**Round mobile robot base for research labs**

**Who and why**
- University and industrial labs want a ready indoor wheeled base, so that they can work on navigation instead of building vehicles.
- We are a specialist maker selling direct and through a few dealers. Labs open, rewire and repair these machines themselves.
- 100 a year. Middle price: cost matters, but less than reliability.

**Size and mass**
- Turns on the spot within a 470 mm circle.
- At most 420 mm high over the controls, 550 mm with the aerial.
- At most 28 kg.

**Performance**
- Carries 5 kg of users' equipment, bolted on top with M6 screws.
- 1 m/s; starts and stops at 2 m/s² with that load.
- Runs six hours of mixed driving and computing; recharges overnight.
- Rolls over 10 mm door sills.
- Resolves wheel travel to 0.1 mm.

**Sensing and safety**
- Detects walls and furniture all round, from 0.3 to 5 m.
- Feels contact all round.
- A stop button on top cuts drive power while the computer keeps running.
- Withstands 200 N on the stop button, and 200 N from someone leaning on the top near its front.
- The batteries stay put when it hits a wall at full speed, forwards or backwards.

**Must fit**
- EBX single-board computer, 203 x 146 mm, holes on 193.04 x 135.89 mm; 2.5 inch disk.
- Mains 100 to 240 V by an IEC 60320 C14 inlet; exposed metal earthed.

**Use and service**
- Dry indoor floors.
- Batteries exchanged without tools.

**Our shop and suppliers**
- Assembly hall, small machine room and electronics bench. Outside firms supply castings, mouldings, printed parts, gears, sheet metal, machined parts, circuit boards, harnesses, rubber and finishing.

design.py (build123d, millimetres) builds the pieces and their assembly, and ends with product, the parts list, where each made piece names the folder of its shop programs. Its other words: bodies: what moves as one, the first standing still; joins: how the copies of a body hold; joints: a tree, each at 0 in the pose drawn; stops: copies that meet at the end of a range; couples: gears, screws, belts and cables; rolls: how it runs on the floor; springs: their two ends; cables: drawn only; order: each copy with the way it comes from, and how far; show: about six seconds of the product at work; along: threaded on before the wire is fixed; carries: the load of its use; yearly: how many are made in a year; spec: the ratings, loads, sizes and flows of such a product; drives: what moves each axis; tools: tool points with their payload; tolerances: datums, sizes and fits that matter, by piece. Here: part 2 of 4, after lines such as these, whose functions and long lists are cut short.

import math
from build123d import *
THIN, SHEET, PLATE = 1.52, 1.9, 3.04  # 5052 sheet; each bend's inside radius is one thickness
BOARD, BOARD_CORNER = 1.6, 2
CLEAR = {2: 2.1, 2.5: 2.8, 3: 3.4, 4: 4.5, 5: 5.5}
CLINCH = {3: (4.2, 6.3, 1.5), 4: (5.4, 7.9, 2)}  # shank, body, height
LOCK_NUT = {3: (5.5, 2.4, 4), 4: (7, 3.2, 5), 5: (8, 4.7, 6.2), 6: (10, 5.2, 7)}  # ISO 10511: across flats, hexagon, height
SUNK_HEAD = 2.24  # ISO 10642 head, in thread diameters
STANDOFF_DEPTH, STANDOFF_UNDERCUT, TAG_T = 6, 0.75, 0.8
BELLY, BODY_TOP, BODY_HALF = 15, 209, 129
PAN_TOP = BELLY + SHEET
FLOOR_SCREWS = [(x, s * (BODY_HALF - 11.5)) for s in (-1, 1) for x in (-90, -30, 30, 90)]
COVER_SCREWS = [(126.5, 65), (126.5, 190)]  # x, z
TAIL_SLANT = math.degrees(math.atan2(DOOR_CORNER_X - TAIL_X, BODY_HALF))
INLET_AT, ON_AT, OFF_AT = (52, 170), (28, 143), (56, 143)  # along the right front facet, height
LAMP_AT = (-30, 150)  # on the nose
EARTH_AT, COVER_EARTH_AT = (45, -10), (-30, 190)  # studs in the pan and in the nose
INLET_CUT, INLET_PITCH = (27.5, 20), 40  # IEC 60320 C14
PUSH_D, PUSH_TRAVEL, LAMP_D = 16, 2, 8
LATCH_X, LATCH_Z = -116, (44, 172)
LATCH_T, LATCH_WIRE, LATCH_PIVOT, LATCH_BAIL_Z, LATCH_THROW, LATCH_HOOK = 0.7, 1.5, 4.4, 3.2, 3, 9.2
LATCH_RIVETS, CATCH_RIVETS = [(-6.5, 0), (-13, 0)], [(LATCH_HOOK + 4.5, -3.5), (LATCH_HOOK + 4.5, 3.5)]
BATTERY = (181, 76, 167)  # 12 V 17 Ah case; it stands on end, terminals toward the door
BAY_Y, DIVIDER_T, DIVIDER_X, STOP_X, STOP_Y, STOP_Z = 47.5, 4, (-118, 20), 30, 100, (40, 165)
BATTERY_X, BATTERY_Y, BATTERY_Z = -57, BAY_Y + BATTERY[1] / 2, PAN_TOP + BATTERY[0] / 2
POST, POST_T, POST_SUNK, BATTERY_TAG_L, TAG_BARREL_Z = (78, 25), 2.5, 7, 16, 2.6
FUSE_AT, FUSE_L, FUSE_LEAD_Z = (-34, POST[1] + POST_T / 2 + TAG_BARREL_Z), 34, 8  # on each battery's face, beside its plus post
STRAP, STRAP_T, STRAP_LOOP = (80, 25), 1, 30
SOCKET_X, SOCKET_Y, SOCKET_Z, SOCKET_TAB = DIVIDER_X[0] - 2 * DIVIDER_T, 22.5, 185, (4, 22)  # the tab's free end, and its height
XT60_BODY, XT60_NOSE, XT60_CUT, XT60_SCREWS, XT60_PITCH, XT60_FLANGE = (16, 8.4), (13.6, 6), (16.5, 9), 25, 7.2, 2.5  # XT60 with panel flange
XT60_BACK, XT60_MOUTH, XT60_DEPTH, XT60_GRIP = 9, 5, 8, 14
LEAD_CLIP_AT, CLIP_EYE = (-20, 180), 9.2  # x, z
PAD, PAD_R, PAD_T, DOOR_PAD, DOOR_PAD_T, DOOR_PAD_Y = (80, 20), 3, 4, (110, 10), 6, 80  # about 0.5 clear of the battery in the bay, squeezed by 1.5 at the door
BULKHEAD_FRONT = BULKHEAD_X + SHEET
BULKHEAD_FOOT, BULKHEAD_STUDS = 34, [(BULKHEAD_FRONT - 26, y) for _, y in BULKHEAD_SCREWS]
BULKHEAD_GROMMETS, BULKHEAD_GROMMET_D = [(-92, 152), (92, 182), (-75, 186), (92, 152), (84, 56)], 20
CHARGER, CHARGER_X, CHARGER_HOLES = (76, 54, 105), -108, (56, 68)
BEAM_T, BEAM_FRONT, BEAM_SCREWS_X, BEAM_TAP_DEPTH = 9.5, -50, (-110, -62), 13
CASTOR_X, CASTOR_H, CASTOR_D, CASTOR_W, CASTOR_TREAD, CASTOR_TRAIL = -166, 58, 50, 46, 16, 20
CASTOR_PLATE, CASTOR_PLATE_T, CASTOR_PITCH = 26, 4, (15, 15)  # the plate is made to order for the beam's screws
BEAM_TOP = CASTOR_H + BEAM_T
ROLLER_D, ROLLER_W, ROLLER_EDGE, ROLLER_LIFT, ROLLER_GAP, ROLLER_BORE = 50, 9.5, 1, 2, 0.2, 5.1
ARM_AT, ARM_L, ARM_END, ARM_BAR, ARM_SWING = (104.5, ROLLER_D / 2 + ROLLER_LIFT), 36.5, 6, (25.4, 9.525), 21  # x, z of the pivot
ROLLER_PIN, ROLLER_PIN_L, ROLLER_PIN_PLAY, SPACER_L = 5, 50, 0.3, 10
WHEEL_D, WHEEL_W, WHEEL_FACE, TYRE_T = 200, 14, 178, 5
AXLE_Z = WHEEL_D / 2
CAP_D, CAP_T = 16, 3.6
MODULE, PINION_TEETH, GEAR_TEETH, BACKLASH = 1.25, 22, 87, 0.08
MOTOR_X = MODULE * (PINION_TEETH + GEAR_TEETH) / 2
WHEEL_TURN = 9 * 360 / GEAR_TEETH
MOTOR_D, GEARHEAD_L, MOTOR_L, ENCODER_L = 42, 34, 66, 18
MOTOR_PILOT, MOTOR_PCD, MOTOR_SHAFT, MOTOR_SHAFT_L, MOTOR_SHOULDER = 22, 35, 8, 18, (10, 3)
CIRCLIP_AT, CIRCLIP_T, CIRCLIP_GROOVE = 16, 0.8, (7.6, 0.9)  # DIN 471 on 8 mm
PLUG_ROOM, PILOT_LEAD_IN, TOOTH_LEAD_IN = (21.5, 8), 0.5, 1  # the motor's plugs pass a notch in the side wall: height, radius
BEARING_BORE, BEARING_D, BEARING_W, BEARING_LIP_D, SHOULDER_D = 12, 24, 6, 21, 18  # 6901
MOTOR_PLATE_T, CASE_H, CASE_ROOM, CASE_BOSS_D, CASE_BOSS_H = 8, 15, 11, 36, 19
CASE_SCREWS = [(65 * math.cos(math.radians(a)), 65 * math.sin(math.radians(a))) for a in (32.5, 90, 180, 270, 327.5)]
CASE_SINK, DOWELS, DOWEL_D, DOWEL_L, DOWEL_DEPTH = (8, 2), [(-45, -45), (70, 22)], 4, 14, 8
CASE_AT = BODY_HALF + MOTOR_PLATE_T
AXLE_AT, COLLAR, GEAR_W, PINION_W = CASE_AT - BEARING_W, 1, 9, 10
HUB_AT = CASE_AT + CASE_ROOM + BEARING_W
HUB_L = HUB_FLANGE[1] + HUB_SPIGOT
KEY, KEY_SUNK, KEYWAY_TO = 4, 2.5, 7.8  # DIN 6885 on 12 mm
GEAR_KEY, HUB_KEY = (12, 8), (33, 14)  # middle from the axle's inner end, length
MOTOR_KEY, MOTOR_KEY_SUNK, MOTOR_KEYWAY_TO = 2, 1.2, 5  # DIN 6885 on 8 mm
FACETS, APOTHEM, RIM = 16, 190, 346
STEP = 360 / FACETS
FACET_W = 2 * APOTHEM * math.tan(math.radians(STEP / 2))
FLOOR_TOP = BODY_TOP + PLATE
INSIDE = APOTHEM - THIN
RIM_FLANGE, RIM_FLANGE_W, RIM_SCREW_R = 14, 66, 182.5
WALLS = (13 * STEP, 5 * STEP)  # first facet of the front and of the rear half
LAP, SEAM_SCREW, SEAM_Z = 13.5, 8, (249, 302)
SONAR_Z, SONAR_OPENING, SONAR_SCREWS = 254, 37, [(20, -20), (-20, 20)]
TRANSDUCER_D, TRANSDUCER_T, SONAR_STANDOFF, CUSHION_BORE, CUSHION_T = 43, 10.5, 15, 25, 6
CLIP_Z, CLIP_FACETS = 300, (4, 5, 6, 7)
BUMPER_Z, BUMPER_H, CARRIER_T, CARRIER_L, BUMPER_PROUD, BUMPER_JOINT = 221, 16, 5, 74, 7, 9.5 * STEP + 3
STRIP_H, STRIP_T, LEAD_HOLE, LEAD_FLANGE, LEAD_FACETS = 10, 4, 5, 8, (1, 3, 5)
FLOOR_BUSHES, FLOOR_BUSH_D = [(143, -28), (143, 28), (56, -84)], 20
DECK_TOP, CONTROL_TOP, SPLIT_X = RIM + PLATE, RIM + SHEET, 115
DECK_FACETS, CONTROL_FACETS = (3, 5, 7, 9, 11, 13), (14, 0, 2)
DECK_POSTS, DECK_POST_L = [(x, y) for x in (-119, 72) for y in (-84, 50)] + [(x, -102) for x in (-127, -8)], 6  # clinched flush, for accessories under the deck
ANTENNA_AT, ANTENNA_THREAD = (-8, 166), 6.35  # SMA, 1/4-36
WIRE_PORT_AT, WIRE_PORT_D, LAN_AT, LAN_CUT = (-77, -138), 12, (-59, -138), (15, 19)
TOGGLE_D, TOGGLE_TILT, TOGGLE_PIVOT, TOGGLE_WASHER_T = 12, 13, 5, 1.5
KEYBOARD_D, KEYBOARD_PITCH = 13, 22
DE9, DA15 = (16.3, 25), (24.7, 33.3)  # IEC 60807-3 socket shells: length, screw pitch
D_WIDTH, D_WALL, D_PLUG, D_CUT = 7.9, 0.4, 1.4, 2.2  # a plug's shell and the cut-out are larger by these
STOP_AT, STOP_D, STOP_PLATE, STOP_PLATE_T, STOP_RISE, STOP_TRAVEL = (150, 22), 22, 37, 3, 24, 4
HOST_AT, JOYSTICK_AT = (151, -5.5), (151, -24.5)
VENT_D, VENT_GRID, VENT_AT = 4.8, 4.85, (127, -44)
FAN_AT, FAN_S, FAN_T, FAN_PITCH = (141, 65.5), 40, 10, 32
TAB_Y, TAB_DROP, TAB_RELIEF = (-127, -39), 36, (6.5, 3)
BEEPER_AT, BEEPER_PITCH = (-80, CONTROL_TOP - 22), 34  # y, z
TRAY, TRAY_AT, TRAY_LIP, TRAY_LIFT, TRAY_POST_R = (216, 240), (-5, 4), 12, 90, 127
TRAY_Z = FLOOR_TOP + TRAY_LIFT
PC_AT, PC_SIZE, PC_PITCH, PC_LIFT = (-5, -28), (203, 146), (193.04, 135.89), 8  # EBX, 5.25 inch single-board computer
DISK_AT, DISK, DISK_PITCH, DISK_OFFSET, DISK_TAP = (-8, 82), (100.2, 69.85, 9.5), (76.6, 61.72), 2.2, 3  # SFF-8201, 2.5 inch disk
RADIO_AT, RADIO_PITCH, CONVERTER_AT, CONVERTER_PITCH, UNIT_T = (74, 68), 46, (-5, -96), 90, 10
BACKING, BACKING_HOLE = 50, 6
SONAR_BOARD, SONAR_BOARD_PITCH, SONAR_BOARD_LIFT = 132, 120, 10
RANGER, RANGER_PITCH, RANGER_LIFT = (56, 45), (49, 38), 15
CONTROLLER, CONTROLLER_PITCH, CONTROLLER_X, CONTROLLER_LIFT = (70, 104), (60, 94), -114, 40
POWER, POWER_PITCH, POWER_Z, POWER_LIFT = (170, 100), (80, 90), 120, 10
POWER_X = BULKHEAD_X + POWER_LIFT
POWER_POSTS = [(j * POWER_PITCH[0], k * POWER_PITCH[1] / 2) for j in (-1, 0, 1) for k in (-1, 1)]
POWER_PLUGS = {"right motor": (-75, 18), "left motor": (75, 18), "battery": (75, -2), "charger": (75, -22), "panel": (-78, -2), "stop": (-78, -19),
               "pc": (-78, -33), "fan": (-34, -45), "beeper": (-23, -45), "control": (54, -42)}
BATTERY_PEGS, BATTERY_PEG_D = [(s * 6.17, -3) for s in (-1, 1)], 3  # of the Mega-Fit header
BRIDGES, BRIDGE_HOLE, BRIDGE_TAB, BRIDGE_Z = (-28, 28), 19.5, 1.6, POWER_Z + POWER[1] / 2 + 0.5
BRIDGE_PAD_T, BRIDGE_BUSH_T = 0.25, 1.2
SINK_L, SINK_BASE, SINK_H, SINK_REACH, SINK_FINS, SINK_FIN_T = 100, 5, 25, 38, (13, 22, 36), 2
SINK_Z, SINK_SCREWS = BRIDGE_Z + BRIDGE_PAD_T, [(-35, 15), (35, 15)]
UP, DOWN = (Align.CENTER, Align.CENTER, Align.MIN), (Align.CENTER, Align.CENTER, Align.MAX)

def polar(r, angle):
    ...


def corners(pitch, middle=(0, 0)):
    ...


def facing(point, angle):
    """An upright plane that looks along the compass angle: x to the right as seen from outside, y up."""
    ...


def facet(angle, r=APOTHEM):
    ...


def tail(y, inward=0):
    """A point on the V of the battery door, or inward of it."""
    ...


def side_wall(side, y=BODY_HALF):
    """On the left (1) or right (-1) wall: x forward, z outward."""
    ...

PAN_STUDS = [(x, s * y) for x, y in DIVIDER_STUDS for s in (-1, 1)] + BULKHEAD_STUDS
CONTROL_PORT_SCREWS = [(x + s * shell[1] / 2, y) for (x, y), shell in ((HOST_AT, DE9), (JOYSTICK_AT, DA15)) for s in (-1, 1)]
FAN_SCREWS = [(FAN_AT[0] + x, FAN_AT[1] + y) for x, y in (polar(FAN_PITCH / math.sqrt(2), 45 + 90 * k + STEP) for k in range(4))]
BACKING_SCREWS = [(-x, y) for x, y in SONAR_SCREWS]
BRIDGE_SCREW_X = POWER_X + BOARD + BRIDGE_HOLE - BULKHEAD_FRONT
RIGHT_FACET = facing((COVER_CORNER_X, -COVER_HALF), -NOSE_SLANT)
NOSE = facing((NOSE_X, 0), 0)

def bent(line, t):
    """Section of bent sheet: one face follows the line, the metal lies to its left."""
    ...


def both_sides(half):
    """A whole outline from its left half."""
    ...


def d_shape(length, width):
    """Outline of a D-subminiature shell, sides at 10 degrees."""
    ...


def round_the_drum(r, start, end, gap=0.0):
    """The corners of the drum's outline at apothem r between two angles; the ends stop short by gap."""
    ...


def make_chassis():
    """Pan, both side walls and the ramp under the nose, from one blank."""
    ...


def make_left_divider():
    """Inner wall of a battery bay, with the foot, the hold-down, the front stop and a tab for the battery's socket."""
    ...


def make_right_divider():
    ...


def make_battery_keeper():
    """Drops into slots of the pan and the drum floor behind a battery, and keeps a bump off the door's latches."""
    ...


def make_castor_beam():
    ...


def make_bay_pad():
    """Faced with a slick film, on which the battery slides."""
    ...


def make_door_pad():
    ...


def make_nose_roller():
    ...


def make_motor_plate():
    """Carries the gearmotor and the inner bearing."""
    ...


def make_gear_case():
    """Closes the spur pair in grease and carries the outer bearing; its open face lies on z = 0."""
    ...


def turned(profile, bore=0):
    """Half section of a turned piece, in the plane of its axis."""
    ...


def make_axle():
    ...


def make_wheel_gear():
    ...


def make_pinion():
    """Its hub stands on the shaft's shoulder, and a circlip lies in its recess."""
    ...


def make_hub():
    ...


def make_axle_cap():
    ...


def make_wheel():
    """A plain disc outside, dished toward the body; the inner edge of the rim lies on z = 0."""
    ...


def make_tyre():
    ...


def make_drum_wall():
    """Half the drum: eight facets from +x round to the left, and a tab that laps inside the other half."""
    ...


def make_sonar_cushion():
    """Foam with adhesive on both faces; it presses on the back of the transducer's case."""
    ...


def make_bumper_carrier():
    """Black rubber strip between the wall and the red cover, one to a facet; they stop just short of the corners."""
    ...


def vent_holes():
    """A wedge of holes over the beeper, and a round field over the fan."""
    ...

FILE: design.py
def make_control_panel():
    """The front segment of the top; a tab hangs from its straight edge."""
    middle, width = sum(TAB_Y) / 2, TAB_Y[1] - TAB_Y[0]
    with BuildPart() as panel:
        with BuildSketch(Plane.XY.offset(RIM)):
            RegularPolygon(APOTHEM, FACETS, major_radius=False, rotation=STEP / 2)
            split(bisect_by=Plane.YZ.offset(SPLIT_X), keep=Keep.TOP)
            with Locations((SPLIT_X, middle)):
                Rectangle(2 * TAB_RELIEF[0], width + 2 * TAB_RELIEF[1], mode=Mode.SUBTRACT)
        extrude(amount=SHEET)
        tab = bent([(SPLIT_X + TAB_RELIEF[0], CONTROL_TOP), (SPLIT_X, CONTROL_TOP), (SPLIT_X, CONTROL_TOP - TAB_DROP)], SHEET)
        extrude(Plane.XZ.offset(-middle) * tab, width / 2, both=True)
        with BuildSketch(Plane.XY.offset(RIM)):
            for spots, d in ((vent_holes(), VENT_D), ([STOP_AT], STOP_D + 0.3), (CONTROL_PORT_SCREWS, CLEAR[2.5]),
                             (FAN_SCREWS + [polar(RIM_SCREW_R, k * STEP) for k in CONTROL_FACETS], CLEAR[3])):
                with Locations(*spots):
                    Circle(d / 2)
            for spot, shell in ((HOST_AT, DE9), (JOYSTICK_AT, DA15)):
                with Locations(spot):
                    add(d_shape(shell[0] + D_CUT, D_WIDTH + D_CUT), rotation=180)
        extrude(amount=SHEET, mode=Mode.SUBTRACT)
        with Locations(*[facing((SPLIT_X, BEEPER_AT[0] + s * BEEPER_PITCH / 2, BEEPER_AT[1]), 180) for s in (-1, 1)]):
            Hole(CLEAR[3] / 2, SHEET)
    return panel.part


def make_stop_plate():
    with BuildPart() as plate:
        with BuildSketch():
            RectangleRounded(STOP_PLATE, STOP_PLATE, 1)
            Circle(STOP_D / 2 + 0.15, mode=Mode.SUBTRACT)
        extrude(amount=STOP_PLATE_T)
    return plate.part


# ---- Boards and heat sink
def bare_board(size, holes, window=0):
    with BuildPart() as board:
        with BuildSketch():
            RectangleRounded(*size, BOARD_CORNER)
            with Locations(*holes):
                Circle(1.6, mode=Mode.SUBTRACT)
            if window:
                Circle(window / 2, mode=Mode.SUBTRACT)
        extrude(amount=BOARD)
    return board.part


def make_backing_board():
    """Holds one transducer and joins its two wires to the ribbon."""
    return bare_board((BACKING, BACKING), BACKING_SCREWS, BACKING_HOLE)


def make_sonar_board():
    """8-bit processor, two decoders and 16 relays, which share one ranging module."""
    return bare_board((SONAR_BOARD, SONAR_BOARD), corners((SONAR_BOARD_PITCH, SONAR_BOARD_PITCH)) + corners(RANGER_PITCH))


def make_controller_board():
    return bare_board(CONTROLLER, corners(CONTROLLER_PITCH))


def make_power_board():
    """Main, charge and stop relays, low-voltage cut-off, soft start, two H-bridges with current limits, and the 5 V and 12 V converters."""
    with BuildPart() as board:
        add(bare_board(POWER, POWER_POSTS))
        with Locations(POWER_PLUGS["battery"]), Locations(*BATTERY_PEGS):
            Hole(BATTERY_PEG_D / 2)
    return board.part


def sink_section():
    """x forward from the bulkhead, y up from the face that the bridges are screwed to."""
    points = [(0, 0), (SINK_REACH, 0)]
    for x in SINK_FINS[::-1]:
        points += [(x + SINK_FIN_T, SINK_BASE)] * (x + SINK_FIN_T < SINK_REACH) + [(x + SINK_FIN_T, SINK_H), (x, SINK_H), (x, SINK_BASE)]
    return points + [(SINK_BASE, SINK_BASE), (SINK_BASE, SINK_H), (0, SINK_H)]


def make_heat_sink():
    with BuildPart() as sink:
        with BuildSketch(Plane.XZ):
            Polygon(*sink_section(), align=None)
        extrude(amount=SINK_L / 2, both=True)
        with Locations(*[facing((0, y, z), 180) for y, z in SINK_SCREWS]):
            Hole(2, SINK_BASE)
        with Locations(*[(BRIDGE_SCREW_X, y, SINK_BASE) for y in BRIDGES]):
            Hole(1.5, SINK_BASE)
    return sink.part


# ---- Bought: fasteners
def screw(kind, d, length):
    """ISO 7380 button, ISO 4762 cap or ISO 10642 countersunk head, with its hexagon socket."""
    with BuildPart() as part:
        with BuildSketch(Plane.XZ):
            with BuildLine():
                tip = [(0, -length), (0.39 * d, -length), (d / 2, 0.11 * d - length)]
                if kind == "button":
                    Polyline((0.385 * d, 0.55 * d), (0, 0.55 * d), *tip, (d / 2, 0), (0.95 * d, 0), (0.95 * d, 0.08 * d))
                    RadiusArc((0.95 * d, 0.08 * d), (0.385 * d, 0.55 * d), -d)
                elif kind == "cap":
                    Polyline(*tip, (d / 2, 0), (0.875 * d, 0), (0.875 * d, 0.9 * d), (0.78 * d, d), (0, d), close=True)
                else:
                    Polyline(*tip, (d / 2, (1 - SUNK_HEAD) * d / 2), (SUNK_HEAD * d / 2, 0), (0, 0), close=True)
            make_face()
        revolve(axis=Axis.Z)
        with BuildSketch(Plane.XY.offset({"button": 0.55 * d, "cap": d, "sunk": 0}[kind])):
            RegularPolygon((3 if kind == "cap" else {2.5: 1.5, 3: 2, 4: 2.5, 5: 3}[d]) / 2, 6, major_radius=False)
        extrude(amount=-0.35 * d, mode=Mode.SUBTRACT)
    return part.part


def ring(outside, bore, height):
    with BuildPart() as part:
        Cylinder(outside / 2, height, align=UP)
        Hole(bore / 2)
    return part.part


def hexagon(across, bore, height):
    with BuildPart() as part:
        with BuildSketch():
            RegularPolygon(across / 2, 6, major_radius=False)
            Circle(bore / 2, mode=Mode.SUBTRACT)
        extrude(amount=height)
    return part.part


def standoff(length, stud=0):
    """Brass, M3, 5.5 across flats; with a stud below, its thread is blind."""
    with BuildPart() as part:
        Cylinder(3.245, length, align=UP)
        chamfer(part.edges().filter_by(GeomType.CIRCLE), 0.44)
        with BuildSketch():
            RegularPolygon(2.75, 6, major_radius=False, rotation=30)
        extrude(amount=length, mode=Mode.INTERSECT)
        with Locations((0, 0, length)):
            Hole(1.5, STANDOFF_DEPTH if stud else length)
        if stud:
            revolve(turned([(2.4, -stud), (3, 0.3 - stud), (3, -STANDOFF_UNDERCUT), (2.35, -STANDOFF_UNDERCUT), (2.35, 0)]), Axis.Z)
    return part.part


def lock_nut(d):
    across, flats, height = LOCK_NUT[d]
    with BuildPart() as nut:
        revolve(turned([(0.95 * across, flats), (0.8 * across, height)], d), Axis.Z)
        add(hexagon(across, d, flats))
    return nut.part


def make_terminal_bolt():
    with BuildPart() as bolt:
        with BuildSketch():
            RegularPolygon(4, 6, major_radius=False)
        extrude(amount=3.5)
        revolve(turned([(3.8, -10), (5, -9.4), (5, 0)]), Axis.Z)
    return bolt.part


def ring_tag(d, length):
    """For a stud of diameter d; the barrel lies along x."""
    with BuildPart() as tag:
        with BuildSketch():
            Circle(d / 2 + 2)
            Rectangle(length / 2 + 1, d + 0.2, align=(Align.MIN, Align.CENTER))
            Circle(d / 2 + 0.15, mode=Mode.SUBTRACT)
        extrude(amount=TAG_T)
        with BuildSketch(Plane.YZ.offset(length / 2)):
            with Locations((0, d / 2 + 0.1)):
                Circle(d / 2)
                Circle(0.32 * d, mode=Mode.SUBTRACT)
        extrude(amount=length / 2)
    return tag.part


def clinch_nut(d):
    shank, body, height = CLINCH[d]
    with BuildPart() as nut:
        Cylinder(body / 2, height, align=UP)
        Cylinder(shank / 2, 0.9, align=DOWN)
        Hole(d / 2)
    return nut.part


def clinch_stud(d, length):
    with BuildPart() as stud:
        Cylinder(d / 2, length, align=UP)
        chamfer(stud.edges().sort_by(Axis.Z)[-1], 0.11 * d)
    return stud.part


def make_rivet():
    grip = SHEET + LATCH_T
    with BuildPart() as rivet:
        revolve(turned([(1.6, -grip - 1.2), (3, -grip - 0.7), (3.5, -grip), (2, -grip), (2, 0), (3.5, 0), (3, 0.7), (1.6, 1.2)]), Axis.Z)
    return rivet.part


def dowel_pin(d, length):
    with BuildPart() as dowel:
        Cylinder(d / 2, length, align=UP)
        chamfer(dowel.edges().filter_by(GeomType.CIRCLE), 0.1 * d)
    return dowel.part


def make_circlip():
    inner, lug, wide, gap, eye = CIRCLIP_GROOVE[0] / 2, 3.2, 2.4, 1.8, 1.2
    across = (gap + wide) / 2
    with BuildPart() as circlip:
        with BuildSketch() as flat:
            with Locations((0, 0.3)):  # the ring thins toward its lugs
                Circle(inner + 1.2)
            with Locations((-across, -0.6 * inner), (across, -0.6 * inner)):
                Rectangle(wide, inner + lug, align=(Align.CENTER, Align.MAX))
            Circle(inner + lug, mode=Mode.INTERSECT)
            Circle(inner, mode=Mode.SUBTRACT)
            Rectangle(gap, inner + 2 * lug, align=(Align.CENTER, Align.MAX), mode=Mode.SUBTRACT)
            fillet(flat.vertices(), 0.2)
            with Locations((-across, -5.4), (across, -5.4)):
                Circle(eye / 2, mode=Mode.SUBTRACT)
        extrude(amount=CIRCLIP_T)
    return circlip.part


def parallel_key(length):
    with BuildPart() as key:
        with BuildSketch():
            SlotOverall(length, KEY)
        extrude(amount=KEY)
    return key.part


def grommet(hole, bore, flange, panel, lip=2):
    with BuildPart() as part:
        with Locations((0, 0, lip / 2), (0, 0, -panel - lip / 2)):
            Cylinder(flange / 2, lip)
        fillet(part.edges(), 0.4 * lip)
        Cylinder(hole / 2, panel, align=DOWN)
        Hole(bore / 2)
        fillet(part.edges().filter_by(GeomType.CIRCLE).filter_by(lambda e: abs(e.radius - bore / 2) < 0.01), 0.2 * lip)
    return part.part


def snap_bush(hole, panel):
    """Nylon, with two fingers that spring out under the panel; its head lies on z = 0."""
    outside, bore, finger = hole - 0.2, hole - 2.8, 8
    with BuildPart() as bush:
        Cylinder(hole / 2 + 2, 2, align=UP)
        fillet(bush.edges().sort_by(Axis.Z)[-1], 0.8)
        Cylinder(outside / 2, panel + finger + 2, align=DOWN)
        with BuildSketch(Plane.XZ):
            for s in (-1, 1):
                Polygon(*[(s * r, -panel - z) for r, z in ((hole / 2 - 0.6, 0.05), (hole / 2 + 0.5, 0.05), (hole / 2 - 0.6, finger - 1))][::-s], align=None)
        extrude(amount=1.8, both=True)
        with BuildSketch(Plane.YZ):
            with Locations((0, -panel - finger)):
                Rectangle(5.2, finger + 0.7, align=(Align.CENTER, Align.MIN))
                Rectangle(3.6, finger - 0.05, align=(Align.CENTER, Align.MIN), mode=Mode.SUBTRACT)
        extrude(amount=hole, both=True, mode=Mode.SUBTRACT)
        Hole(bore / 2)
        fillet(bush.edges().filter_by(GeomType.CIRCLE).filter_by(lambda e: e.is_closed and abs(e.radius - bore / 2) < 0.01), 0.6)
    return bush.part


def make_cable_clip():
    """Nylon saddle with a threaded insert; the cable runs along x."""
    with BuildPart() as clip:
        Box(10, 11, 14, align=UP)
        fillet(clip.edges().filter_by(Axis.X).group_by(Axis.Z)[-1], 4)
        Cylinder(1.5, 5, align=UP, mode=Mode.SUBTRACT)
        with Locations((0, 0, CLIP_EYE)):
            Cylinder(3.3, 10, rotation=(0, 90, 0), mode=Mode.SUBTRACT)
    return clip.part


# ---- Bought: drive and castor
def make_bearing_inner():
    return ring(15.8, BEARING_BORE, BEARING_W)


def make_bearing_outer():
    """With the balls and both seals, which lie back from the faces."""
    with BuildPart() as outer:
        add(ring(BEARING_D, 16.2, BEARING_W))
        with Locations((0, 0, 0), (0, 0, BEARING_W)):
            Cylinder(10.25, 0.8, mode=Mode.SUBTRACT)
        chamfer(outer.edges().filter_by(GeomType.CIRCLE).group_by(SortBy.RADIUS)[-1], 0.3)
    return outer.part


def make_gearhead():
    with BuildPart() as head:
        Cylinder(MOTOR_D / 2, GEARHEAD_L, align=DOWN)
        chamfer(head.edges().filter_by(GeomType.CIRCLE), 0.6)
        Cylinder(MOTOR_PILOT / 2 - 0.02, 2.5, align=UP)
        chamfer(head.edges().sort_by(Axis.Z)[-1], PILOT_LEAD_IN)
        with PolarLocations(MOTOR_PCD / 2, 4, 45):
            Hole(2, 8)
        with Locations((0, 0, 2.5)):
            Hole(MOTOR_SHOULDER[0] / 2 + 0.05, 16.5)
    return head.part


def make_motor():
    with BuildPart() as motor:
        revolve(turned([(38, -MOTOR_L), (40, 1 - MOTOR_L), (40, 10 - MOTOR_L), (41.5, 10 - MOTOR_L), (41.5, -3), (39, -3), (39, 0)]), Axis.Z)
        with Locations((0, 21, 5 - MOTOR_L)):  # keyed two-way socket
            Box(11, 8, 8)
        with Locations((0, 25, 5 - MOTOR_L)):
            Box(9, 4, 5, mode=Mode.SUBTRACT)
    return motor.part


def make_encoder():
    with BuildPart() as encoder:
        Cylinder(19, ENCODER_L, align=DOWN)
        fillet(encoder.edges().sort_by(Axis.Z)[0], 2)
        with Locations((0, 18, -ENCODER_L / 2)):  # keyed five-way socket
            Box(14, 8, 8)
        with Locations((0, 22, -ENCODER_L / 2)):
            Box(12, 4, 5, mode=Mode.SUBTRACT)
    return encoder.part


def make_motor_shaft():
    """With its shoulder, key and circlip groove, as sold."""
    (groove, slot), (collar, seat) = CIRCLIP_GROOVE, MOTOR_SHOULDER
    with BuildPart() as shaft:
        revolve(turned([(collar, -13.8), (collar, seat), (MOTOR_SHAFT, seat), (MOTOR_SHAFT, CIRCLIP_AT), (groove, CIRCLIP_AT), (groove, CIRCLIP_AT + slot),
                        (MOTOR_SHAFT, CIRCLIP_AT + slot), (MOTOR_SHAFT, MOTOR_SHAFT_L - 0.4), (MOTOR_SHAFT - 0.8, MOTOR_SHAFT_L)]), Axis.Z)
        with BuildSketch(Plane.YZ.offset(MOTOR_SHAFT / 2 - MOTOR_KEY_SUNK)):
            with Locations((0, CIRCLIP_AT - 6)):
                SlotOverall(10, MOTOR_KEY, rotation=90)
        extrude(amount=MOTOR_KEY)
    return shaft.part


def make_castor_plate():
    """With the stem and its thrust collar."""
    with BuildPart() as plate:
        with BuildSketch():
            RectangleRounded(CASTOR_PLATE, CASTOR_PLATE, 4)
            with Locations(*corners(CASTOR_PITCH)):
                Circle(1.5, mode=Mode.SUBTRACT)
        extrude(amount=-CASTOR_PLATE_T)
        Cylinder(7, CASTOR_PLATE_T + 1, align=DOWN)
        Cylinder(4, 24, align=DOWN)
    return plate.part


def make_castor_hood():
    axle, gap = Location((CASTOR_TRAIL, 0, CASTOR_D / 2 - CASTOR_H), (90, 0, 0)), CASTOR_W - 2 * CASTOR_TREAD
    with BuildPart() as hood:
        with BuildSketch(Plane.XZ):
            with Locations((CASTOR_TRAIL, CASTOR_D / 2 - CASTOR_H)):
                Circle(CASTOR_D / 2 + 2.5)
                for slope in (0, 40):  # open below and on the trailing side
                    Rectangle(3 * CASTOR_D, 3 * CASTOR_D, rotation=slope, align=(Align.CENTER, Align.MAX), mode=Mode.SUBTRACT)
        extrude(amount=CASTOR_W / 2 - 2.5, both=True)
        with Locations((0, 0, -CASTOR_PLATE_T - 1.1)):  # the boss that turns on the stem
            Cylinder(gap / 2 + 1.5, 26, align=DOWN)
        with Locations(axle):
            Cylinder(15, gap)
            with Locations((0, 0, (CASTOR_W + gap) / 4), (0, 0, -(CASTOR_W + gap) / 4)):
                Cylinder(CASTOR_D / 2 + 0.8, CASTOR_TREAD, mode=Mode.SUBTRACT)
            Cylinder(3, CASTOR_W - 8)
        Hole(4.1, 24.2)
    return hood.part


def make_castor_wheel():
    with BuildPart() as wheel:
        Cylinder(CASTOR_D / 2, CASTOR_TREAD - 0.3, align=DOWN)
        fillet(wheel.edges().filter_by(GeomType.CIRCLE), 2)
        add(Pos(0, 0, -0.5) * ring(CASTOR_D - 5, CASTOR_D - 6.5, 1), mode=Mode.SUBTRACT)
        with Locations((0, 0, -3.9)):
            Cylinder(3.1, CASTOR_TREAD, align=DOWN, mode=Mode.SUBTRACT)
    return wheel.part


# ---- Bought: draw latch, drawn shut; its lever turns about y above the origin
def make_latch_base():
    with BuildPart() as base:
        with Locations((-7, 0, 0)):
            Box(18, 6, LATCH_T, align=UP)
        with BuildSketch(Plane.XZ):
            with Locations((0, LATCH_PIVOT)):
                Circle(2)
                Rectangle(4, LATCH_PIVOT, align=(Align.CENTER, Align.MAX))
        extrude(amount=3, both=True)
        with Locations((0, 0, LATCH_T)):
            Box(5, 6 - 2 * LATCH_T, 10, align=UP, mode=Mode.SUBTRACT)
            with Locations(*LATCH_RIVETS):
                Hole(CLEAR[2] / 2)
        with Locations((0, 0, LATCH_PIVOT)):
            Cylinder(0.8, 8.2, rotation=(90, 0, 0))
    return base.part


def make_latch_lever():
    top = LATCH_PIVOT + 3
    with BuildPart() as lever:
        with BuildSketch(Plane.XZ):
            Polygon((2.6, top), (-16, top), (-19, top + 1), (-19, top + 1 - LATCH_T), (-16, top - LATCH_T), (-15, 3.5), (-4.5, 1.5), (0.8, 1.8), (2.6, 3.5), align=None)
        extrude(amount=3.9, both=True)
        with Locations((-6, 0, top - LATCH_T)):
            Box(20, 7.8 - 2 * LATCH_T, 10, align=DOWN, mode=Mode.SUBTRACT)
        with Locations((2, 0, top)):
            Box(4, 7.8 - 2 * LATCH_T, 4, mode=Mode.SUBTRACT)
        with Locations((-2.5, 0, top)):  # window
            Box(2.5, 4, 4, mode=Mode.SUBTRACT)
        for x, z, d in ((0, LATCH_PIVOT, 1.7), (-LATCH_THROW, LATCH_BAIL_Z, LATCH_WIRE + 0.1)):
            with Locations((x, 0, z)):
                Cylinder(d / 2, 10, rotation=(90, 0, 0), mode=Mode.SUBTRACT)
    return lever.part


def make_latch_bail():
    half, end = 5.5, LATCH_HOOK + LATCH_WIRE / 2
    with BuildPart() as bail:
        with BuildLine(Plane.XY.offset(LATCH_BAIL_Z)):
            path = FilletPolyline((-LATCH_THROW, -3.2), (-LATCH_THROW, -half), (end, -half), (end, half), (-LATCH_THROW, half), (-LATCH_THROW, 3.2), radius=1.3)
        with BuildSketch(Plane((-LATCH_THROW, -3.2, LATCH_BAIL_Z), z_dir=(0, -1, 0))):
            Circle(LATCH_WIRE / 2)
        sweep(path=path)
    return bail.part


def make_latch_catch():
    with BuildPart() as catch:
        with BuildSketch():
            with Locations((LATCH_HOOK + 4, 0)):
                RectangleRounded(7, 12, 1)
            with Locations(*CATCH_RIVETS):
                Circle(CLEAR[2] / 2, mode=Mode.SUBTRACT)
        extrude(amount=LATCH_T)
        hook = [(LATCH_HOOK + 2, 5.6), (LATCH_HOOK - LATCH_T, 5.1), (LATCH_HOOK - LATCH_T, 0), (LATCH_HOOK + 2, 0)]
        extrude(Plane.XZ * bent(hook, LATCH_T), 2.8, both=True)
    return catch.part


# ---- Bought: supply
def make_battery():
    with BuildPart() as battery:
        Box(*BATTERY, align=UP)
        fillet(battery.edges(), 2.5)
        with Locations(*[(s * POST[0], POST[1], BATTERY[2] - 2 * POST_SUNK) for s in (-1, 1)]):  # M5 posts in two recesses
            Box(26, 31, 15, align=UP, mode=Mode.SUBTRACT)
            Box(12, POST_T, 13, align=UP)
            with Locations((0, 0, POST_SUNK)):
                Cylinder(2.75, 3, rotation=(90, 0, 0), mode=Mode.SUBTRACT)
    return battery.part


def make_terminal_boot():
    """Soft hood over post, bolt and tag; its cheeks grip the ends of the bolt, which lies along z."""
    room = [(-6.1, -POST_SUNK), (20, -POST_SUNK), (20, 15), (11.3, 15), (2.4, 6.1), (-6.1, 6.1)]
    with BuildPart() as boot:
        with BuildSketch():
            Polygon((-7.2, -POST_SUNK), (12.5, -POST_SUNK), (12.5, 7.2), (18, 7.2), (10, 15.2), (2, 7.2), (-7.2, 7.2), align=None)
        extrude(amount=8.7, both=True)
        with BuildSketch():
            Polygon(*room, align=None)
        extrude(amount=6.55, both=True, mode=Mode.SUBTRACT)
        with BuildSketch():  # wider beside the tag's barrel
            Polygon(*room, align=None)
            split(bisect_by=Plane.YZ.offset(3.5), keep=Keep.TOP)
        extrude(amount=7.7, both=True, mode=Mode.SUBTRACT)
    return boot.part


def make_fuse_holder():
    """For a blade fuse under its cap; the leads leave along x."""
    with BuildPart() as holder:
        Box(FUSE_L - 8, 14, 11, align=UP)
        fillet(holder.edges().filter_by(Axis.X).group_by(Axis.Z)[-1], 2)
        with Locations((0, 0, FUSE_LEAD_Z)):
            Cylinder(2.5, FUSE_L, rotation=(0, 90, 0))
    return holder.part


def make_pull_strap():
    """Webbing, stuck on the battery's top; its loop is tucked in ahead of the edge at the origin."""
    with BuildPart() as strap:
        with BuildSketch(Plane.XZ):
            with Locations((STRAP_LOOP - 2, 0)):
                Rectangle(STRAP[0], STRAP_T, align=Align.MIN)
            with Locations((1 + STRAP_LOOP / 2, 2.5)):
                SlotOverall(STRAP_LOOP, 5)
                SlotOverall(STRAP_LOOP - 2 * STRAP_T, 5 - 2 * STRAP_T, mode=Mode.SUBTRACT)
        extrude(amount=STRAP[1] / 2, both=True)
    return strap.part


def xt60_shape(length, width):
    """Square at plus and pointed at minus, so that it goes in one way only."""
    with BuildSketch() as outline:
        Rectangle(length, width)
        chamfer(outline.vertices().group_by(Axis.X)[-1], width / 3)
    return outline.sketch


def make_battery_socket():
    with BuildPart() as socket:
        with BuildSketch():
            SlotOverall(XT60_SCREWS + 9, 16)
            with GridLocations(XT60_SCREWS, 0, 2, 1):
                Circle(CLEAR[3] / 2, mode=Mode.SUBTRACT)
        extrude(amount=XT60_FLANGE)
        extrude(Plane.XY.offset(-XT60_BACK) * xt60_shape(*XT60_BODY), XT60_BACK + XT60_MOUTH)
        extrude(Plane.XY.offset(XT60_MOUTH) * xt60_shape(*XT60_NOSE), -XT60_DEPTH, mode=Mode.SUBTRACT)
    return socket.part


def make_battery_plug():
    """Its live contacts are sunk in the nose; its shoulder lies on z = 0."""
    with BuildPart() as plug:
        extrude(xt60_shape(*XT60_BODY), XT60_GRIP)
        extrude(xt60_shape(*XT60_NOSE), -XT60_DEPTH)
    return plug.part


def make_charger():
    with BuildPart() as charger:
        Box(*CHARGER, align=UP)
        fillet(charger.edges().filter_by(Axis.Z), 3)
        with BuildSketch():
            RectangleRounded(CHARGER[0], CHARGER_HOLES[1] + 12, 3)
            with Locations(*corners(CHARGER_HOLES)):
                Circle(CLEAR[4] / 2, mode=Mode.SUBTRACT)
        extrude(amount=1.5)
        with Locations((0, 0, CHARGER[2])):  # louvres
            with GridLocations(8, 0, 7, 1):
                Box(3, 38, 3, mode=Mode.SUBTRACT)
        with Locations((CHARGER[0] / 2, 0, 25), (CHARGER[0] / 2, 0, 85)):  # shrouded plugs: mains below, charge above
            Box(16, 22, 12)
    return charger.part

def make_inlet():
    with BuildPart() as inlet:
        with BuildSketch():
            Polygon(*both_sides([(-25, 3), (-15, 12), (15, 12), (25, 3)]), align=None)
            fillet(vertices(), 3)
        extrude(amount=3)
        with BuildSketch():
            RectangleRounded(INLET_CUT[0] - 0.4, INLET_CUT[1] - 0.4, 2.3)
        extrude(amount=-16)
        with BuildSketch(Plane.XY.offset(3)):
            Polygon((-12.3, -8.3), (12.3, -8.3), (12.3, 3.3), (7.3, 8.3), (-7.3, 8.3), (-12.3, 3.3), align=None)
        extrude(amount=-16.5, mode=Mode.SUBTRACT)
        with Locations((-7, -2, -14), (7, -2, -14), (0, 2, -14)):
            Box(2, 4, 15.5, align=UP)
            Box(0.8, 4.8, 10, align=DOWN)
        with Locations((-INLET_PITCH / 2, 0, 3), (INLET_PITCH / 2, 0, 3)):
            CounterSinkHole(CLEAR[3] / 2, 1.5 * SUNK_HEAD, counter_sink_angle=90)
    return inlet.part


def make_inlet_boot():
    """Soft, stretched over the inlet's body; it hides the live tabs."""
    inside = (INLET_CUT[0] - 1.7, INLET_CUT[1] - 1.7)
    with BuildPart() as boot:
        with BuildSketch(Plane.XY.offset(-3)):
            RectangleRounded(inside[0] + 3, inside[1] + 3, 3.1)
        extrude(amount=-29)
        fillet(boot.edges().group_by(Axis.Z)[0], 2.5)
        with BuildSketch(Plane.XY.offset(-3)):
            RectangleRounded(*inside, 1.6)
        extrude(amount=-27.5, mode=Mode.SUBTRACT)
        Hole(5.5)
    return boot.part


def panel_body(d, bezel, behind, well=0):
    """Threaded barrel with a bezel and two tabs, for one round hole."""
    with BuildPart() as body:
        Cylinder(bezel[0] / 2, bezel[1], align=UP)
        chamfer(body.edges().sort_by(Axis.Z)[-1], 0.6)
        Cylinder(d / 2, behind, align=DOWN)
        with Locations((-d / 4, 0, -behind), (d / 4, 0, -behind)):
            Box(0.5, 2.8, 6, align=DOWN)
        if well:
            with Locations((0, 0, bezel[1])):
                Hole(well / 2, 8)
    return body.part


def make_push_cap():
    with BuildPart() as cap:
        Cylinder(7, 9, align=UP)
        fillet(cap.edges().sort_by(Axis.Z)[-1], 1.2)
    return cap.part


def make_stop_body():
    with BuildPart() as body:
        Cylinder(14.5, 11, align=UP)
        fillet(body.edges().sort_by(Axis.Z)[-1], 1)
        Cylinder(STOP_D / 2, 15, align=DOWN)
        with Locations((0, 0, 11)):
            Hole(12.6, 9)
    return body.part


def make_stop_head():
    with BuildPart() as head:
        with BuildSketch(Plane.XZ):
            with BuildLine():
                Polyline((0, STOP_RISE), (0, 2 + STOP_TRAVEL), (12.5, 2 + STOP_TRAVEL), (12.5, 16), (19, 16), (20, 17), (20, 19.5))
                RadiusArc((20, 19.5), (18, 21.8), -2.6)
                RadiusArc((18, 21.8), (0, STOP_RISE), -75)
            make_face()
        revolve(axis=Axis.Z)
    return head.part


def make_stop_contacts():
    with BuildPart() as contacts:
        Box(29, 29, 6, align=DOWN)
        fillet(contacts.edges().filter_by(Axis.Z), 3)
        Box(10, 36, 30, align=DOWN)
        with Locations((0, -13, -30), (0, 13, -30)):  # sunk terminal screws
            Hole(3, 3)
    return contacts.part


def make_toggle_body():
    with BuildPart() as body:
        Box(27, 18, 20, align=DOWN)
        Cylinder(TOGGLE_D / 2, 8.5, align=UP)
        with Locations((0, 0, 8.5)):
            Hole(3.6, 7.5)
        with Locations(*[(x, y, -20) for x, y in corners((10, 10))]):
            Box(0.8, 6.3, 8, align=DOWN)
    return body.part


def make_toggle_lever():
    """Flat paddle, with its pivot at the origin."""
    with BuildPart() as lever:
        Sphere(3.5)
        for z, thick, wide in ((2, 4, 4.4), (8, 4, 6.4), (22, 3.2, 9)):
            with BuildSketch(Plane.XY.offset(z)):
                RectangleRounded(thick, wide, 1.2)
        loft(ruled=True)
    return lever.part


# ---- Bought: sensors and bumper
def make_transducer():
    """Electrostatic, with a perforated face; the front of its rim lies on z = 0."""
    with BuildPart() as transducer:
        Cylinder(TRANSDUCER_D / 2, TRANSDUCER_T, align=DOWN)
        Cylinder(SONAR_OPENING / 2 - 0.4, THIN, align=UP)
        chamfer(transducer.edges().sort_by(Axis.Z)[-1], 1)
        with BuildSketch(Plane.XY.offset(THIN)):
            with Locations(*[(2.2 * j, 2.2 * k) for j in range(-7, 8) for k in range(-7, 8) if (j + k) % 2 == 0 and math.hypot(j, k) < 7]):
                Rectangle(1.6, 1.6, rotation=45)
        extrude(amount=-0.6, mode=Mode.SUBTRACT)
        with Locations((-3, -8, -TRANSDUCER_T), (3, -8, -TRANSDUCER_T)):
            Box(2, 3, 1.5, align=DOWN)
    return transducer.part


def make_bumper_cover():
    """Red D profile, wrapped round the carrier in one length."""
    inner = APOTHEM + CARRIER_T
    points = round_the_drum(inner, BUMPER_JOINT - 360, BUMPER_JOINT, 0.5)
    way = (points[1] - points[0]).normalized()
    with BuildPart() as cover:
        with BuildLine():
            path = FilletPolyline(*points, radius=2 * CARRIER_T)
        with BuildSketch(Plane(points[0], x_dir=(way.Y, -way.X, 0), z_dir=-way)):
            Rectangle(BUMPER_PROUD, BUMPER_H, align=(Align.MIN, Align.CENTER))
            fillet(vertices().group_by(Axis.X)[-1], 6)
            Rectangle(2 * STRIP_T, STRIP_H, mode=Mode.SUBTRACT)
        sweep(path=path)
    return cover.part


def bumper_strip(start, end):
    with BuildPart() as strip:
        with BuildLine():
            FilletPolyline(*(points := round_the_drum(APOTHEM + CARRIER_T, start, end, 4)), radius=2 * CARRIER_T)
        way = (points[1] - points[0]).normalized()
        with BuildSketch(Plane(points[0], x_dir=(way.Y, -way.X, 0), z_dir=-way)):
            Rectangle(STRIP_T, STRIP_H, align=(Align.MIN, Align.CENTER))
        sweep()
    return strip.part


def make_ranger():
    with BuildPart() as ranger:
        add(bare_board(RANGER, corners(RANGER_PITCH)))
        for x, y, size in ((-8, 9, (23, 7, 4)), (-8, -3, (20, 7, 4)), (14, 4, (15, 15, 13)), (0, 18, (24, 5, 7)), (0, -17, (10, 5, 6))):
            with Locations((x, y, BOARD)):
                Box(*size, align=UP)
        with Locations((14, -11, BOARD)):
            Cylinder(4, 11, align=UP)
    return ranger.part


def make_bridge():
    """TO-220 with 11 leads, upright on z = 0; the back of its tab lies on y = 0."""
    with BuildPart() as bridge:
        with Locations((0, -BRIDGE_TAB / 2, 4.6)):
            Box(20, BRIDGE_TAB, 17.7, align=UP)
        with Locations((0, -2.25, 4.6)):
            Box(20, 4.5, 10.7, align=UP)
        with Locations((0, 0, BRIDGE_HOLE)):
            Cylinder(1.85, 4, rotation=(90, 0, 0), mode=Mode.SUBTRACT)
        with Locations(*[(1.7 * (k - 5), -4.5 if k % 2 else -9.6, 0) for k in range(11)]):
            Box(0.9, 0.5, 5, align=UP)
        with Locations(*[(1.7 * (k - 5), -7, 4.6) for k in range(0, 11, 2)]):
            Box(0.9, 5.7, 0.5, align=UP)
    return bridge.part


def make_bridge_pad():
    """Keeps the tab, which is battery minus, off the heat sink; its hole is at the origin."""
    with BuildPart() as pad:
        with BuildSketch():
            with Locations((-6, 0)):
                Rectangle(20, 22)
            Circle(1.6, mode=Mode.SUBTRACT)
        extrude(amount=BRIDGE_PAD_T)
    return pad.part


def make_bridge_bush():
    with BuildPart() as bush:
        Cylinder(3.1, BRIDGE_BUSH_T, align=UP)
        Cylinder(1.8, BRIDGE_TAB - 0.1, align=DOWN)
        Hole(1.55)
    return bush.part


# ---- Bought: computer
def make_pc():
    with BuildPart() as pc:
        add(bare_board(PC_SIZE, corners(PC_PITCH)))
        for x, y, size in ((45, 15, (52, 52, 20)), (-45, 42, (85, 9, 22)), (-45, 28, (85, 9, 22)), (-30, -15, (32, 32, 3)), (-72, -15, (28, 28, 3)), (45, -32, (24, 24, 3)),
                           (-62, -64, (34, 9, 9)), (-20, -64, (34, 9, 9)), (40, -64, (62, 9, 9)), (10, 65, (58, 7, 9)), (-94, -35, (9, 24, 11)), (94, -20, (9, 40, 9))):
            with Locations((x, y, BOARD)):
                Box(*size, align=UP)
        with Locations((45, 15, BOARD + 5)):  # fins of the processor's heat sink
            with GridLocations(6, 0, 8, 1):
                Box(3.5, 52, 15, align=UP, mode=Mode.SUBTRACT)
    return pc.part


def make_disk():
    """The origin lies amid the four blind holes of its underside."""
    with BuildPart() as disk:
        with Locations((DISK_OFFSET, 0)):
            Box(*DISK, align=UP)
        fillet(disk.edges().filter_by(Axis.Z), 1)
        with Locations(*corners(DISK_PITCH)):
            Cylinder(1.5, DISK_TAP, align=UP, mode=Mode.SUBTRACT)
    return disk.part


def boxed_unit(size, holes):
    with BuildPart() as unit:
        with BuildSketch():
            RectangleRounded(*size, 2)
            with Locations(*holes):
                Circle(CLEAR[3] / 2, mode=Mode.SUBTRACT)
        extrude(amount=UNIT_T)
    return unit.part


# ---- Bought: ports; z = 0 lies against the underside of the deck
def d_sub_shell(shell, male=False):
    length, width, pitch = shell[0] + male * D_PLUG, D_WIDTH + male * D_PLUG, shell[1]
    with BuildPart() as part:
        with BuildSketch():
            RectangleRounded(pitch + 5.8, 12.4, 1)
        extrude(amount=-1)
        with Locations((-pitch / 2, 0), (pitch / 2, 0)):
            Cylinder(2.5, 4.5, align=DOWN)
            Hole(1.25)
        extrude(d_shape(length, width), 6, both=True)
        extrude(d_shape(length - 2 * D_WALL, width - 2 * D_WALL), 6, both=True, mode=Mode.SUBTRACT)
    return part.part


def d_sub_insert(shell, ways, male=False):
    pins = [(1.385 * (k - (ways - 1) / 2), 1.42 if k % 2 == 0 else -1.42) for k in range(ways)]
    with BuildPart() as part:
        grow = male * D_PLUG - 2 * D_WALL
        extrude(Plane.XY.offset(-9) * d_shape(shell[0] + grow, D_WIDTH + grow), 9 if male else 15.2)
        with BuildSketch():
            with Locations(*[(x, -y) for x, y in pins]):
                Circle(0.5)
        extrude(amount=5.5 if male else 7, mode=Mode.ADD if male else Mode.SUBTRACT)
    return part.part


def make_keyboard_socket():
    with BuildPart() as socket:
        with BuildSketch():
            SlotOverall(KEYBOARD_PITCH + 7, 13.5)
        extrude(amount=-3)
        with Locations((0, 0, PLATE + 1.5)):
            Cylinder(KEYBOARD_D / 2, 18, align=DOWN)
            Hole(5.6, 1.5)
            with PolarLocations(3.3, 6, 30):
                Hole(0.5, 6)
        with Locations((-KEYBOARD_PITCH / 2, 0), (KEYBOARD_PITCH / 2, 0)):
            Hole(1.25)
    return socket.part


def make_lan_coupler():
    """Snaps in from above; its shoulder lies on z = 0."""
    with BuildPart() as coupler:
        Box(LAN_CUT[0] + 1.5, LAN_CUT[1] + 2, 9, align=UP)
        Box(LAN_CUT[0] - 0.4, LAN_CUT[1] - 0.4, 22, align=DOWN)
        with Locations((0, 1, 9), (0, 1, -22)):  # IEC 60603-7 mouths
            Box(11.8, 7, 26, mode=Mode.SUBTRACT)
            with Locations((0, 4.5, 0)):
                Box(6, 4, 26, mode=Mode.SUBTRACT)
        with BuildSketch(Plane.YZ):
            for s in (-1, 1):
                Polygon(*[(s * (LAN_CUT[1] / 2 + y), -PLATE - z) for y, z in ((-0.5, 0.05), (0.4, 0.05), (-0.5, 5))][::-s], align=None)
        extrude(amount=4, both=True)
    return coupler.part


def make_antenna_socket():
    with BuildPart() as socket:
        with BuildSketch():
            RegularPolygon(5, 6, major_radius=False)
        extrude(amount=-3)
        Cylinder(ANTENNA_THREAD / 2, 13, align=UP)
        Cylinder(2.5, 12, align=DOWN)
    return socket.part


def make_antenna():
    with BuildPart() as antenna:
        knuckles = [p for z in (11, 27, 40) for p in ((13.4, z - 0.6), (12.4, z), (13.4, z + 0.6))]
        revolve(turned([(11, 0), (13, 1.5), *knuckles, (11, 62), (9, 103), (5, 118), (4.4, 138), (2.6, 139.5)]), Axis.Z)
        Cylinder(ANTENNA_THREAD / 2, 5, align=UP, mode=Mode.SUBTRACT)
    return antenna.part


def make_fan_frame():
    with BuildPart() as frame:
        with BuildSketch():
            RectangleRounded(FAN_S, FAN_S, 3.4)
            Circle(18.7, mode=Mode.SUBTRACT)
            with GridLocations(FAN_PITCH, FAN_PITCH, 2, 2):
                Circle(1.75, mode=Mode.SUBTRACT)
        extrude(amount=FAN_T)
        Cylinder(10.5, 2, align=UP)
        with PolarLocations(14.5, 3, -90):
            Box(10, 3.5, 2, align=UP)
    return frame.part


def make_fan_rotor():
    with BuildPart() as rotor:
        with Locations((0, 0, 6)):
            Cylinder(10.5, 7.2)
            with PolarLocations(13.7, 7):
                Box(7.6, 9, 0.8, rotation=(38, 0, 0))
    return rotor.part


def make_beeper():
    with BuildPart() as beeper:
        with BuildSketch():
            SlotOverall(BEEPER_PITCH + 8, 9)
            with GridLocations(BEEPER_PITCH, 0, 2, 1):
                Circle(CLEAR[3] / 2, mode=Mode.SUBTRACT)
        extrude(amount=2)
        Cylinder(12, 14, align=UP)
        with Locations((0, 0, 14)):
            Hole(2.5, 4)
    return beeper.part


# ---- Places
def on(plane, x=0, y=0, z=0, turn=0):
    return plane.location * Location((x, y, z), (0, 0, turn))


def under(plane, x=0, y=0, z=0, turn=0):
    """The same, upside down."""
    return on(plane, x, y, z, turn) * Rot(180, 0, 0)


def level(z):
    return Plane.XY.offset(z)


SIDES = (-1, 1)  # right, left
AXLES = [Plane((0, 0, AXLE_Z), x_dir=(1, 0, 0), z_dir=(0, s, 0)) for s in SIDES]
TURNED = [Plane(on(a, turn=WHEEL_TURN)) for a in AXLES]
MOTORS = [Plane(on(a, MOTOR_X, 0, BODY_HALF, 90 + 90 * s)) for a, s in zip(AXLES, SIDES)]  # plugs upward on both sides
LATCHES = [Plane(on(side_wall(s), LATCH_X, -s * z)) for s in SIDES for z in LATCH_Z]
SONARS = [Plane(on(facet(k * STEP, INSIDE), y=SONAR_Z)) for k in range(FACETS)]
BACKINGS = [Plane(on(s, z=-SONAR_STANDOFF) * Rot(0, 180, 0)) for s in SONARS]
CLIPS = [Plane(on(facet(first + k * STEP), y=CLIP_Z)) for first in WALLS for k in CLIP_FACETS]
SEAMS = [Plane(on(facet(first), SEAM_SCREW - FACET_W / 2, z)) for first in WALLS for z in SEAM_Z]
PUSHES = [Plane(on(RIGHT_FACET, *p)) for p in (ON_AT, OFF_AT)]
INLET, LAMP = Plane(on(RIGHT_FACET, *INLET_AT)), Plane(on(NOSE, *LAMP_AT))
COVER_EARTH = Plane(under(NOSE, *COVER_EARTH_AT, -SHEET))
PAN_EARTH = Plane((*EARTH_AT, PAN_TOP))
BATTERIES = [Plane((BATTERY_X + BATTERY[2] / 2, s * BATTERY_Y, BATTERY_Z), x_dir=(0, 0, -s), z_dir=(-1, 0, 0)) for s in SIDES]
TERMINALS = [Plane((BATTERY_X - BATTERY[2] / 2 + POST_SUNK, s * (BATTERY_Y - POST[1] - POST_T / 2), BATTERY_Z + k * POST[0]), x_dir=(-1, 0, -k), z_dir=(0, -s, 0))
             for s in SIDES for k in (-1, 1)]  # lower, upper; x runs along the tag
BOOTS = [Plane(t.origin + t.z_dir * (TAG_T - 3.25), x_dir=(0, 0, -k), z_dir=(0, k, 0)) for t, k in zip(TERMINALS, (-1, 1, -1, 1))]  # at the middle of each bolt
FUSES = [Plane(on(b, *FUSE_AT, BATTERY[2])) for b in BATTERIES]  # plus is the right battery's lower post, and the left one's upper
SOCKETS = [facing((SOCKET_X, s * SOCKET_Y, SOCKET_Z), 180) for s in SIDES]
LEAD_CLIPS = [Plane(on(side_wall(s, BAY_Y), LEAD_CLIP_AT[0], -s * LEAD_CLIP_AT[1])) for s in SIDES]
ARM = Plane((ARM_AT[0], 0, ARM_AT[1]))
ARM_SIDES = [Plane(on(side_wall(s, ARM_BAR[0] / 2 + ROLLER_GAP), ARM_AT[0], -s * ARM_AT[1])) for s in SIDES]
CASTOR = Plane((CASTOR_X, 0, CASTOR_H))
SONAR_DECK = Plane(on(level(FLOOR_TOP + SONAR_BOARD_LIFT), turn=STEP / 2))
CONTROLLER_DECK = Plane((CONTROLLER_X, 0, FLOOR_TOP + CONTROLLER_LIFT))
POWER_DECK = facing((POWER_X, 0, POWER_Z), 0)
BULKHEAD = facing((BULKHEAD_FRONT, 0), 0)
BEEPER = facing((SPLIT_X + SHEET, *BEEPER_AT), 0)
STOP = Plane((*STOP_AT, CONTROL_TOP + STOP_PLATE_T))
FAN = Plane(on(level(RIM - FAN_T), *FAN_AT, turn=STEP))
PC_DECK, TRAY_FACE, UNDER_TRAY = Plane((*PC_AT, TRAY_Z + PC_LIFT)), level(TRAY_Z + SHEET), level(TRAY_Z)
DECK_FACE, UNDER_DECK = level(DECK_TOP), level(RIM)
DOOR_INSIDE = [facing((*tail(s * DOOR_PAD_Y, SHEET), 105), -s * TAIL_SLANT) for s in SIDES]
END_ZONE, SIDE_ZONE = (-1.5 * STEP, 1.5 * STEP), (1.5 * STEP, 90)

if __name__ == "__main__":
    button = {size: screw("button", *size) for size in ((2.5, 6), (3, 4), (3, 5), (3, 6), (3, 8), (3, 14), (3, 16), (4, 8), (5, 12))}
    sunk = {size: screw("sunk", *size) for size in ((3, 8), (3, 14), (4, 8), (4, 14), (5, 14))}
    case_screw, m3_clinch, m4_clinch, m3_nut = screw("cap", 4, 25), clinch_nut(3), clinch_nut(4), lock_nut(3)
    motor_plate, gear_case, axle, gear, pinion = make_motor_plate(), make_gear_case(), make_axle(), make_wheel_gear(), make_pinion()
    hub, cap, wheel, tyre, wall, dowel, rivet = make_hub(), make_axle_cap(), make_wheel(), make_tyre(), make_drum_wall(), dowel_pin(DOWEL_D, DOWEL_L), make_rivet()
    inner, outer, gear_key, hub_key = make_bearing_inner(), make_bearing_outer(), parallel_key(GEAR_KEY[1]), parallel_key(HUB_KEY[1])
    gearhead, motor, encoder, shaft, castor_wheel = make_gearhead(), make_motor(), make_encoder(), make_motor_shaft(), make_castor_wheel()
    latch_base, latch_lever, latch_bail, catch = make_latch_base(), make_latch_lever(), make_latch_bail(), make_latch_catch()
    battery, bay_pad, door_pad, bridge, clip = make_battery(), make_bay_pad(), make_door_pad(), make_bridge(), make_cable_clip()
    transducer, cushion, backing, sonar_standoff = make_transducer(), make_sonar_cushion(), make_backing_board(), hexagon(5.5, 3, SONAR_STANDOFF)
    push_body, push_cap, push_nut = panel_body(PUSH_D, (18, 2.5), 18, 14.2), make_push_cap(), hexagon(19, PUSH_D, 3)
    end_strip, side_strip = bumper_strip(*END_ZONE), bumper_strip(*SIDE_ZONE)
    de9_shell, plug_shell, pins = d_sub_shell(DE9), d_sub_shell(DE9, male=True), d_sub_insert(DE9, 9, male=True)
    bulkhead_grommet, floor_bush = grommet(BULKHEAD_GROMMET_D, 15, 25, 2), snap_bush(FLOOR_BUSH_D, PLATE)
    lead_grommet, earth_stud, earth_tag, m4_nut = grommet(LEAD_HOLE, 3, LEAD_FLANGE, 1.5, 1.5), clinch_stud(4, 10), ring_tag(4, 14), lock_nut(4)
    battery_tag, terminal_bolt, terminal_nut, boot = ring_tag(5, BATTERY_TAG_L), make_terminal_bolt(), lock_nut(5), make_terminal_boot()
    fuse_holder, strap, battery_socket, battery_plug = make_fuse_holder(), make_pull_strap(), make_battery_socket(), make_battery_plug()
    roller, roller_pin, spacer = make_nose_roller(), dowel_pin(ROLLER_PIN, ROLLER_PIN_L), ring(10, 5.3, SPACER_L)
    pan_stud, circlip, bridge_pad, bridge_bush = clinch_stud(4, 12), make_circlip(), make_bridge_pad(), make_bridge_bush()
    carrier, deck_post, keeper = make_bumper_carrier(), ring(CLINCH[3][0], 3, DECK_POST_L), make_battery_keeper()
    power_post, ranger_post = ring(CLINCH[3][0], 3, POWER_LIFT), standoff(RANGER_LIFT)
    sonar_post, controller_post, tray_post, pc_post = standoff(SONAR_BOARD_LIFT, 6), standoff(CONTROLLER_LIFT, 6), standoff(TRAY_LIFT, 6), ring(CLINCH[3][0], 3, PC_LIFT)
    key_in = lambda plane, key: on(plane, BEARING_BORE / 2 - KEY_SUNK, 0, AXLE_AT + key[0]) * Rot(0, 90, 0)
    assembly = Compound(children=[
        Location() * make_chassis(),  # Chassis-1
        *[under(level(BODY_TOP - SHEET), *p) * m4_clinch for p in FLOOR_SCREWS],  # Lip nut
        *[under(a, *p, BODY_HALF - SHEET) * m4_clinch for a in AXLES for p in CASE_SCREWS],  # Case nut
        *[under(side_wall(s), x, -s * z, -SHEET) * m4_clinch for s in SIDES for x, z in COVER_SCREWS],  # Cover nut
        *[on(p) * catch for p in LATCHES],  # Latch catch
        *[on(p, *r, LATCH_T) * rivet for p in LATCHES for r in CATCH_RIVETS],  # Catch rivet
        *[on(side_wall(s, BODY_HALF - SHEET - PAD_T), BATTERY_X, -s * 60) * bay_pad for s in SIDES],  # Bay pad
        Location() * make_right_divider(),  # Right divider-1
        Location() * make_left_divider(),  # Left divider-1
        *[on(p) * battery_socket for p in SOCKETS],  # Battery socket
        *[on(p, s * XT60_SCREWS / 2, 0, XT60_FLANGE) * button[3, 6] for p in SOCKETS for s in SIDES],  # Socket screw
        *[under(p, z=-DIVIDER_T) * clip for p in LEAD_CLIPS],  # Lead clip
        *[on(p) * sunk[3, 8] for p in LEAD_CLIPS],  # Lead clip screw
        *[on(facing((STOP_X, s * (BATTERY_Y - 5), sum(STOP_Z) / 2), 180), turn=90) * bay_pad for s in SIDES],  # Bay pad
        Location((0, 0, CASTOR_H)) * make_castor_beam(),  # Castor beam-1
        *[on(side_wall(s, BAY_Y), x, -s * (CASTOR_H + BEAM_T / 2)) * sunk[4, 14] for s in SIDES for x in BEAM_SCREWS_X],  # Beam screw
        Location((CHARGER_X, 0, BEAM_TOP)) * make_charger(),  # Charger-1
        *[on(level(BEAM_TOP + 1.5), *p) * button[4, 8] for p in corners(CHARGER_HOLES, (CHARGER_X, 0))],  # Charger screw
        *[on(level(BELLY), *p) * pan_stud for p in PAN_STUDS],  # Pan stud
        *[on(level(PAN_TOP + (SHEET if p in BULKHEAD_STUDS else DIVIDER_T)), *p) * m4_nut for p in PAN_STUDS],  # Pan nut
        on(PAN_EARTH, z=-SHEET) * earth_stud,  # Earth stud-1
        on(PAN_EARTH, turn=90) * earth_tag,  # Earth tag-1
        on(PAN_EARTH, z=TAG_T, turn=180) * earth_tag,  # Earth tag-2
        on(PAN_EARTH, z=2 * TAG_T) * m4_nut,  # Earth nut-1
        on(CASTOR) * make_castor_plate(),  # Castor plate-1
        *[on(CASTOR, *p, BEAM_T) * sunk[3, 14] for p in corners(CASTOR_PITCH)],  # Castor screw
        on(CASTOR) * make_castor_hood(),  # Castor hood-1
        *[on(side_wall(s, CASTOR_W / 2), CASTOR_X + CASTOR_TRAIL, -s * CASTOR_D / 2) * castor_wheel for s in SIDES],  # Castor wheel
        *[on(a, z=BODY_HALF) * motor_plate for a in AXLES],  # Motor plate
        *[on(a, *p, BODY_HALF) * dowel for a in AXLES for p in DOWELS],  # Dowel
        *[on(m) * gearhead for m in MOTORS],  # Gearhead
        *[on(m, z=-GEARHEAD_L) * motor for m in MOTORS],  # Motor
        *[on(m, z=-GEARHEAD_L - MOTOR_L) * encoder for m in MOTORS],  # Encoder
        *[on(m, turn=180 / PINION_TEETH) * shaft for m in MOTORS],  # Motor shaft
        *[on(m, *polar(MOTOR_PCD / 2, 45 + 90 * k), MOTOR_PLATE_T) * sunk[4, 14] for m in MOTORS for k in range(4)],  # Motor screw
        *[on(m, z=MOTOR_SHOULDER[1], turn=180 / PINION_TEETH) * pinion for m in MOTORS],  # Pinion
        *[on(m, z=CIRCLIP_AT) * circlip for m in MOTORS],  # Pinion circlip
        *[on(a, z=u) * outer for a in AXLES for u in (AXLE_AT, CASE_AT + CASE_ROOM)],  # Bearing outer ring
        *[on(a, z=u) * inner for a in AXLES for u in (AXLE_AT, CASE_AT + CASE_ROOM)],  # Bearing inner ring
        *[on(t, z=AXLE_AT) * axle for t in TURNED],  # Axle
        *[key_in(t, GEAR_KEY) * gear_key for t in TURNED],  # Gear key
        *[on(t, z=CASE_AT + COLLAR) * gear for t in TURNED],  # Wheel gear
        *[on(a, z=CASE_AT) * gear_case for a in AXLES],  # Gear case
        *[on(a, *p, CASE_AT + CASE_H - CASE_SINK[1]) * case_screw for a in AXLES for p in CASE_SCREWS],  # Case screw
        *[key_in(t, HUB_KEY) * hub_key for t in TURNED],  # Hub key
        *[on(t, z=HUB_AT) * hub for t in TURNED],  # Hub
        *[on(t, z=HUB_AT + HUB_L) * cap for t in TURNED],  # Axle cap
        *[on(t, z=HUB_AT + HUB_L + CAP_T) * sunk[5, 14] for t in TURNED],  # Axle screw
        *[on(t, z=WHEEL_FACE - WHEEL_W) * wheel for t in TURNED],  # Wheel
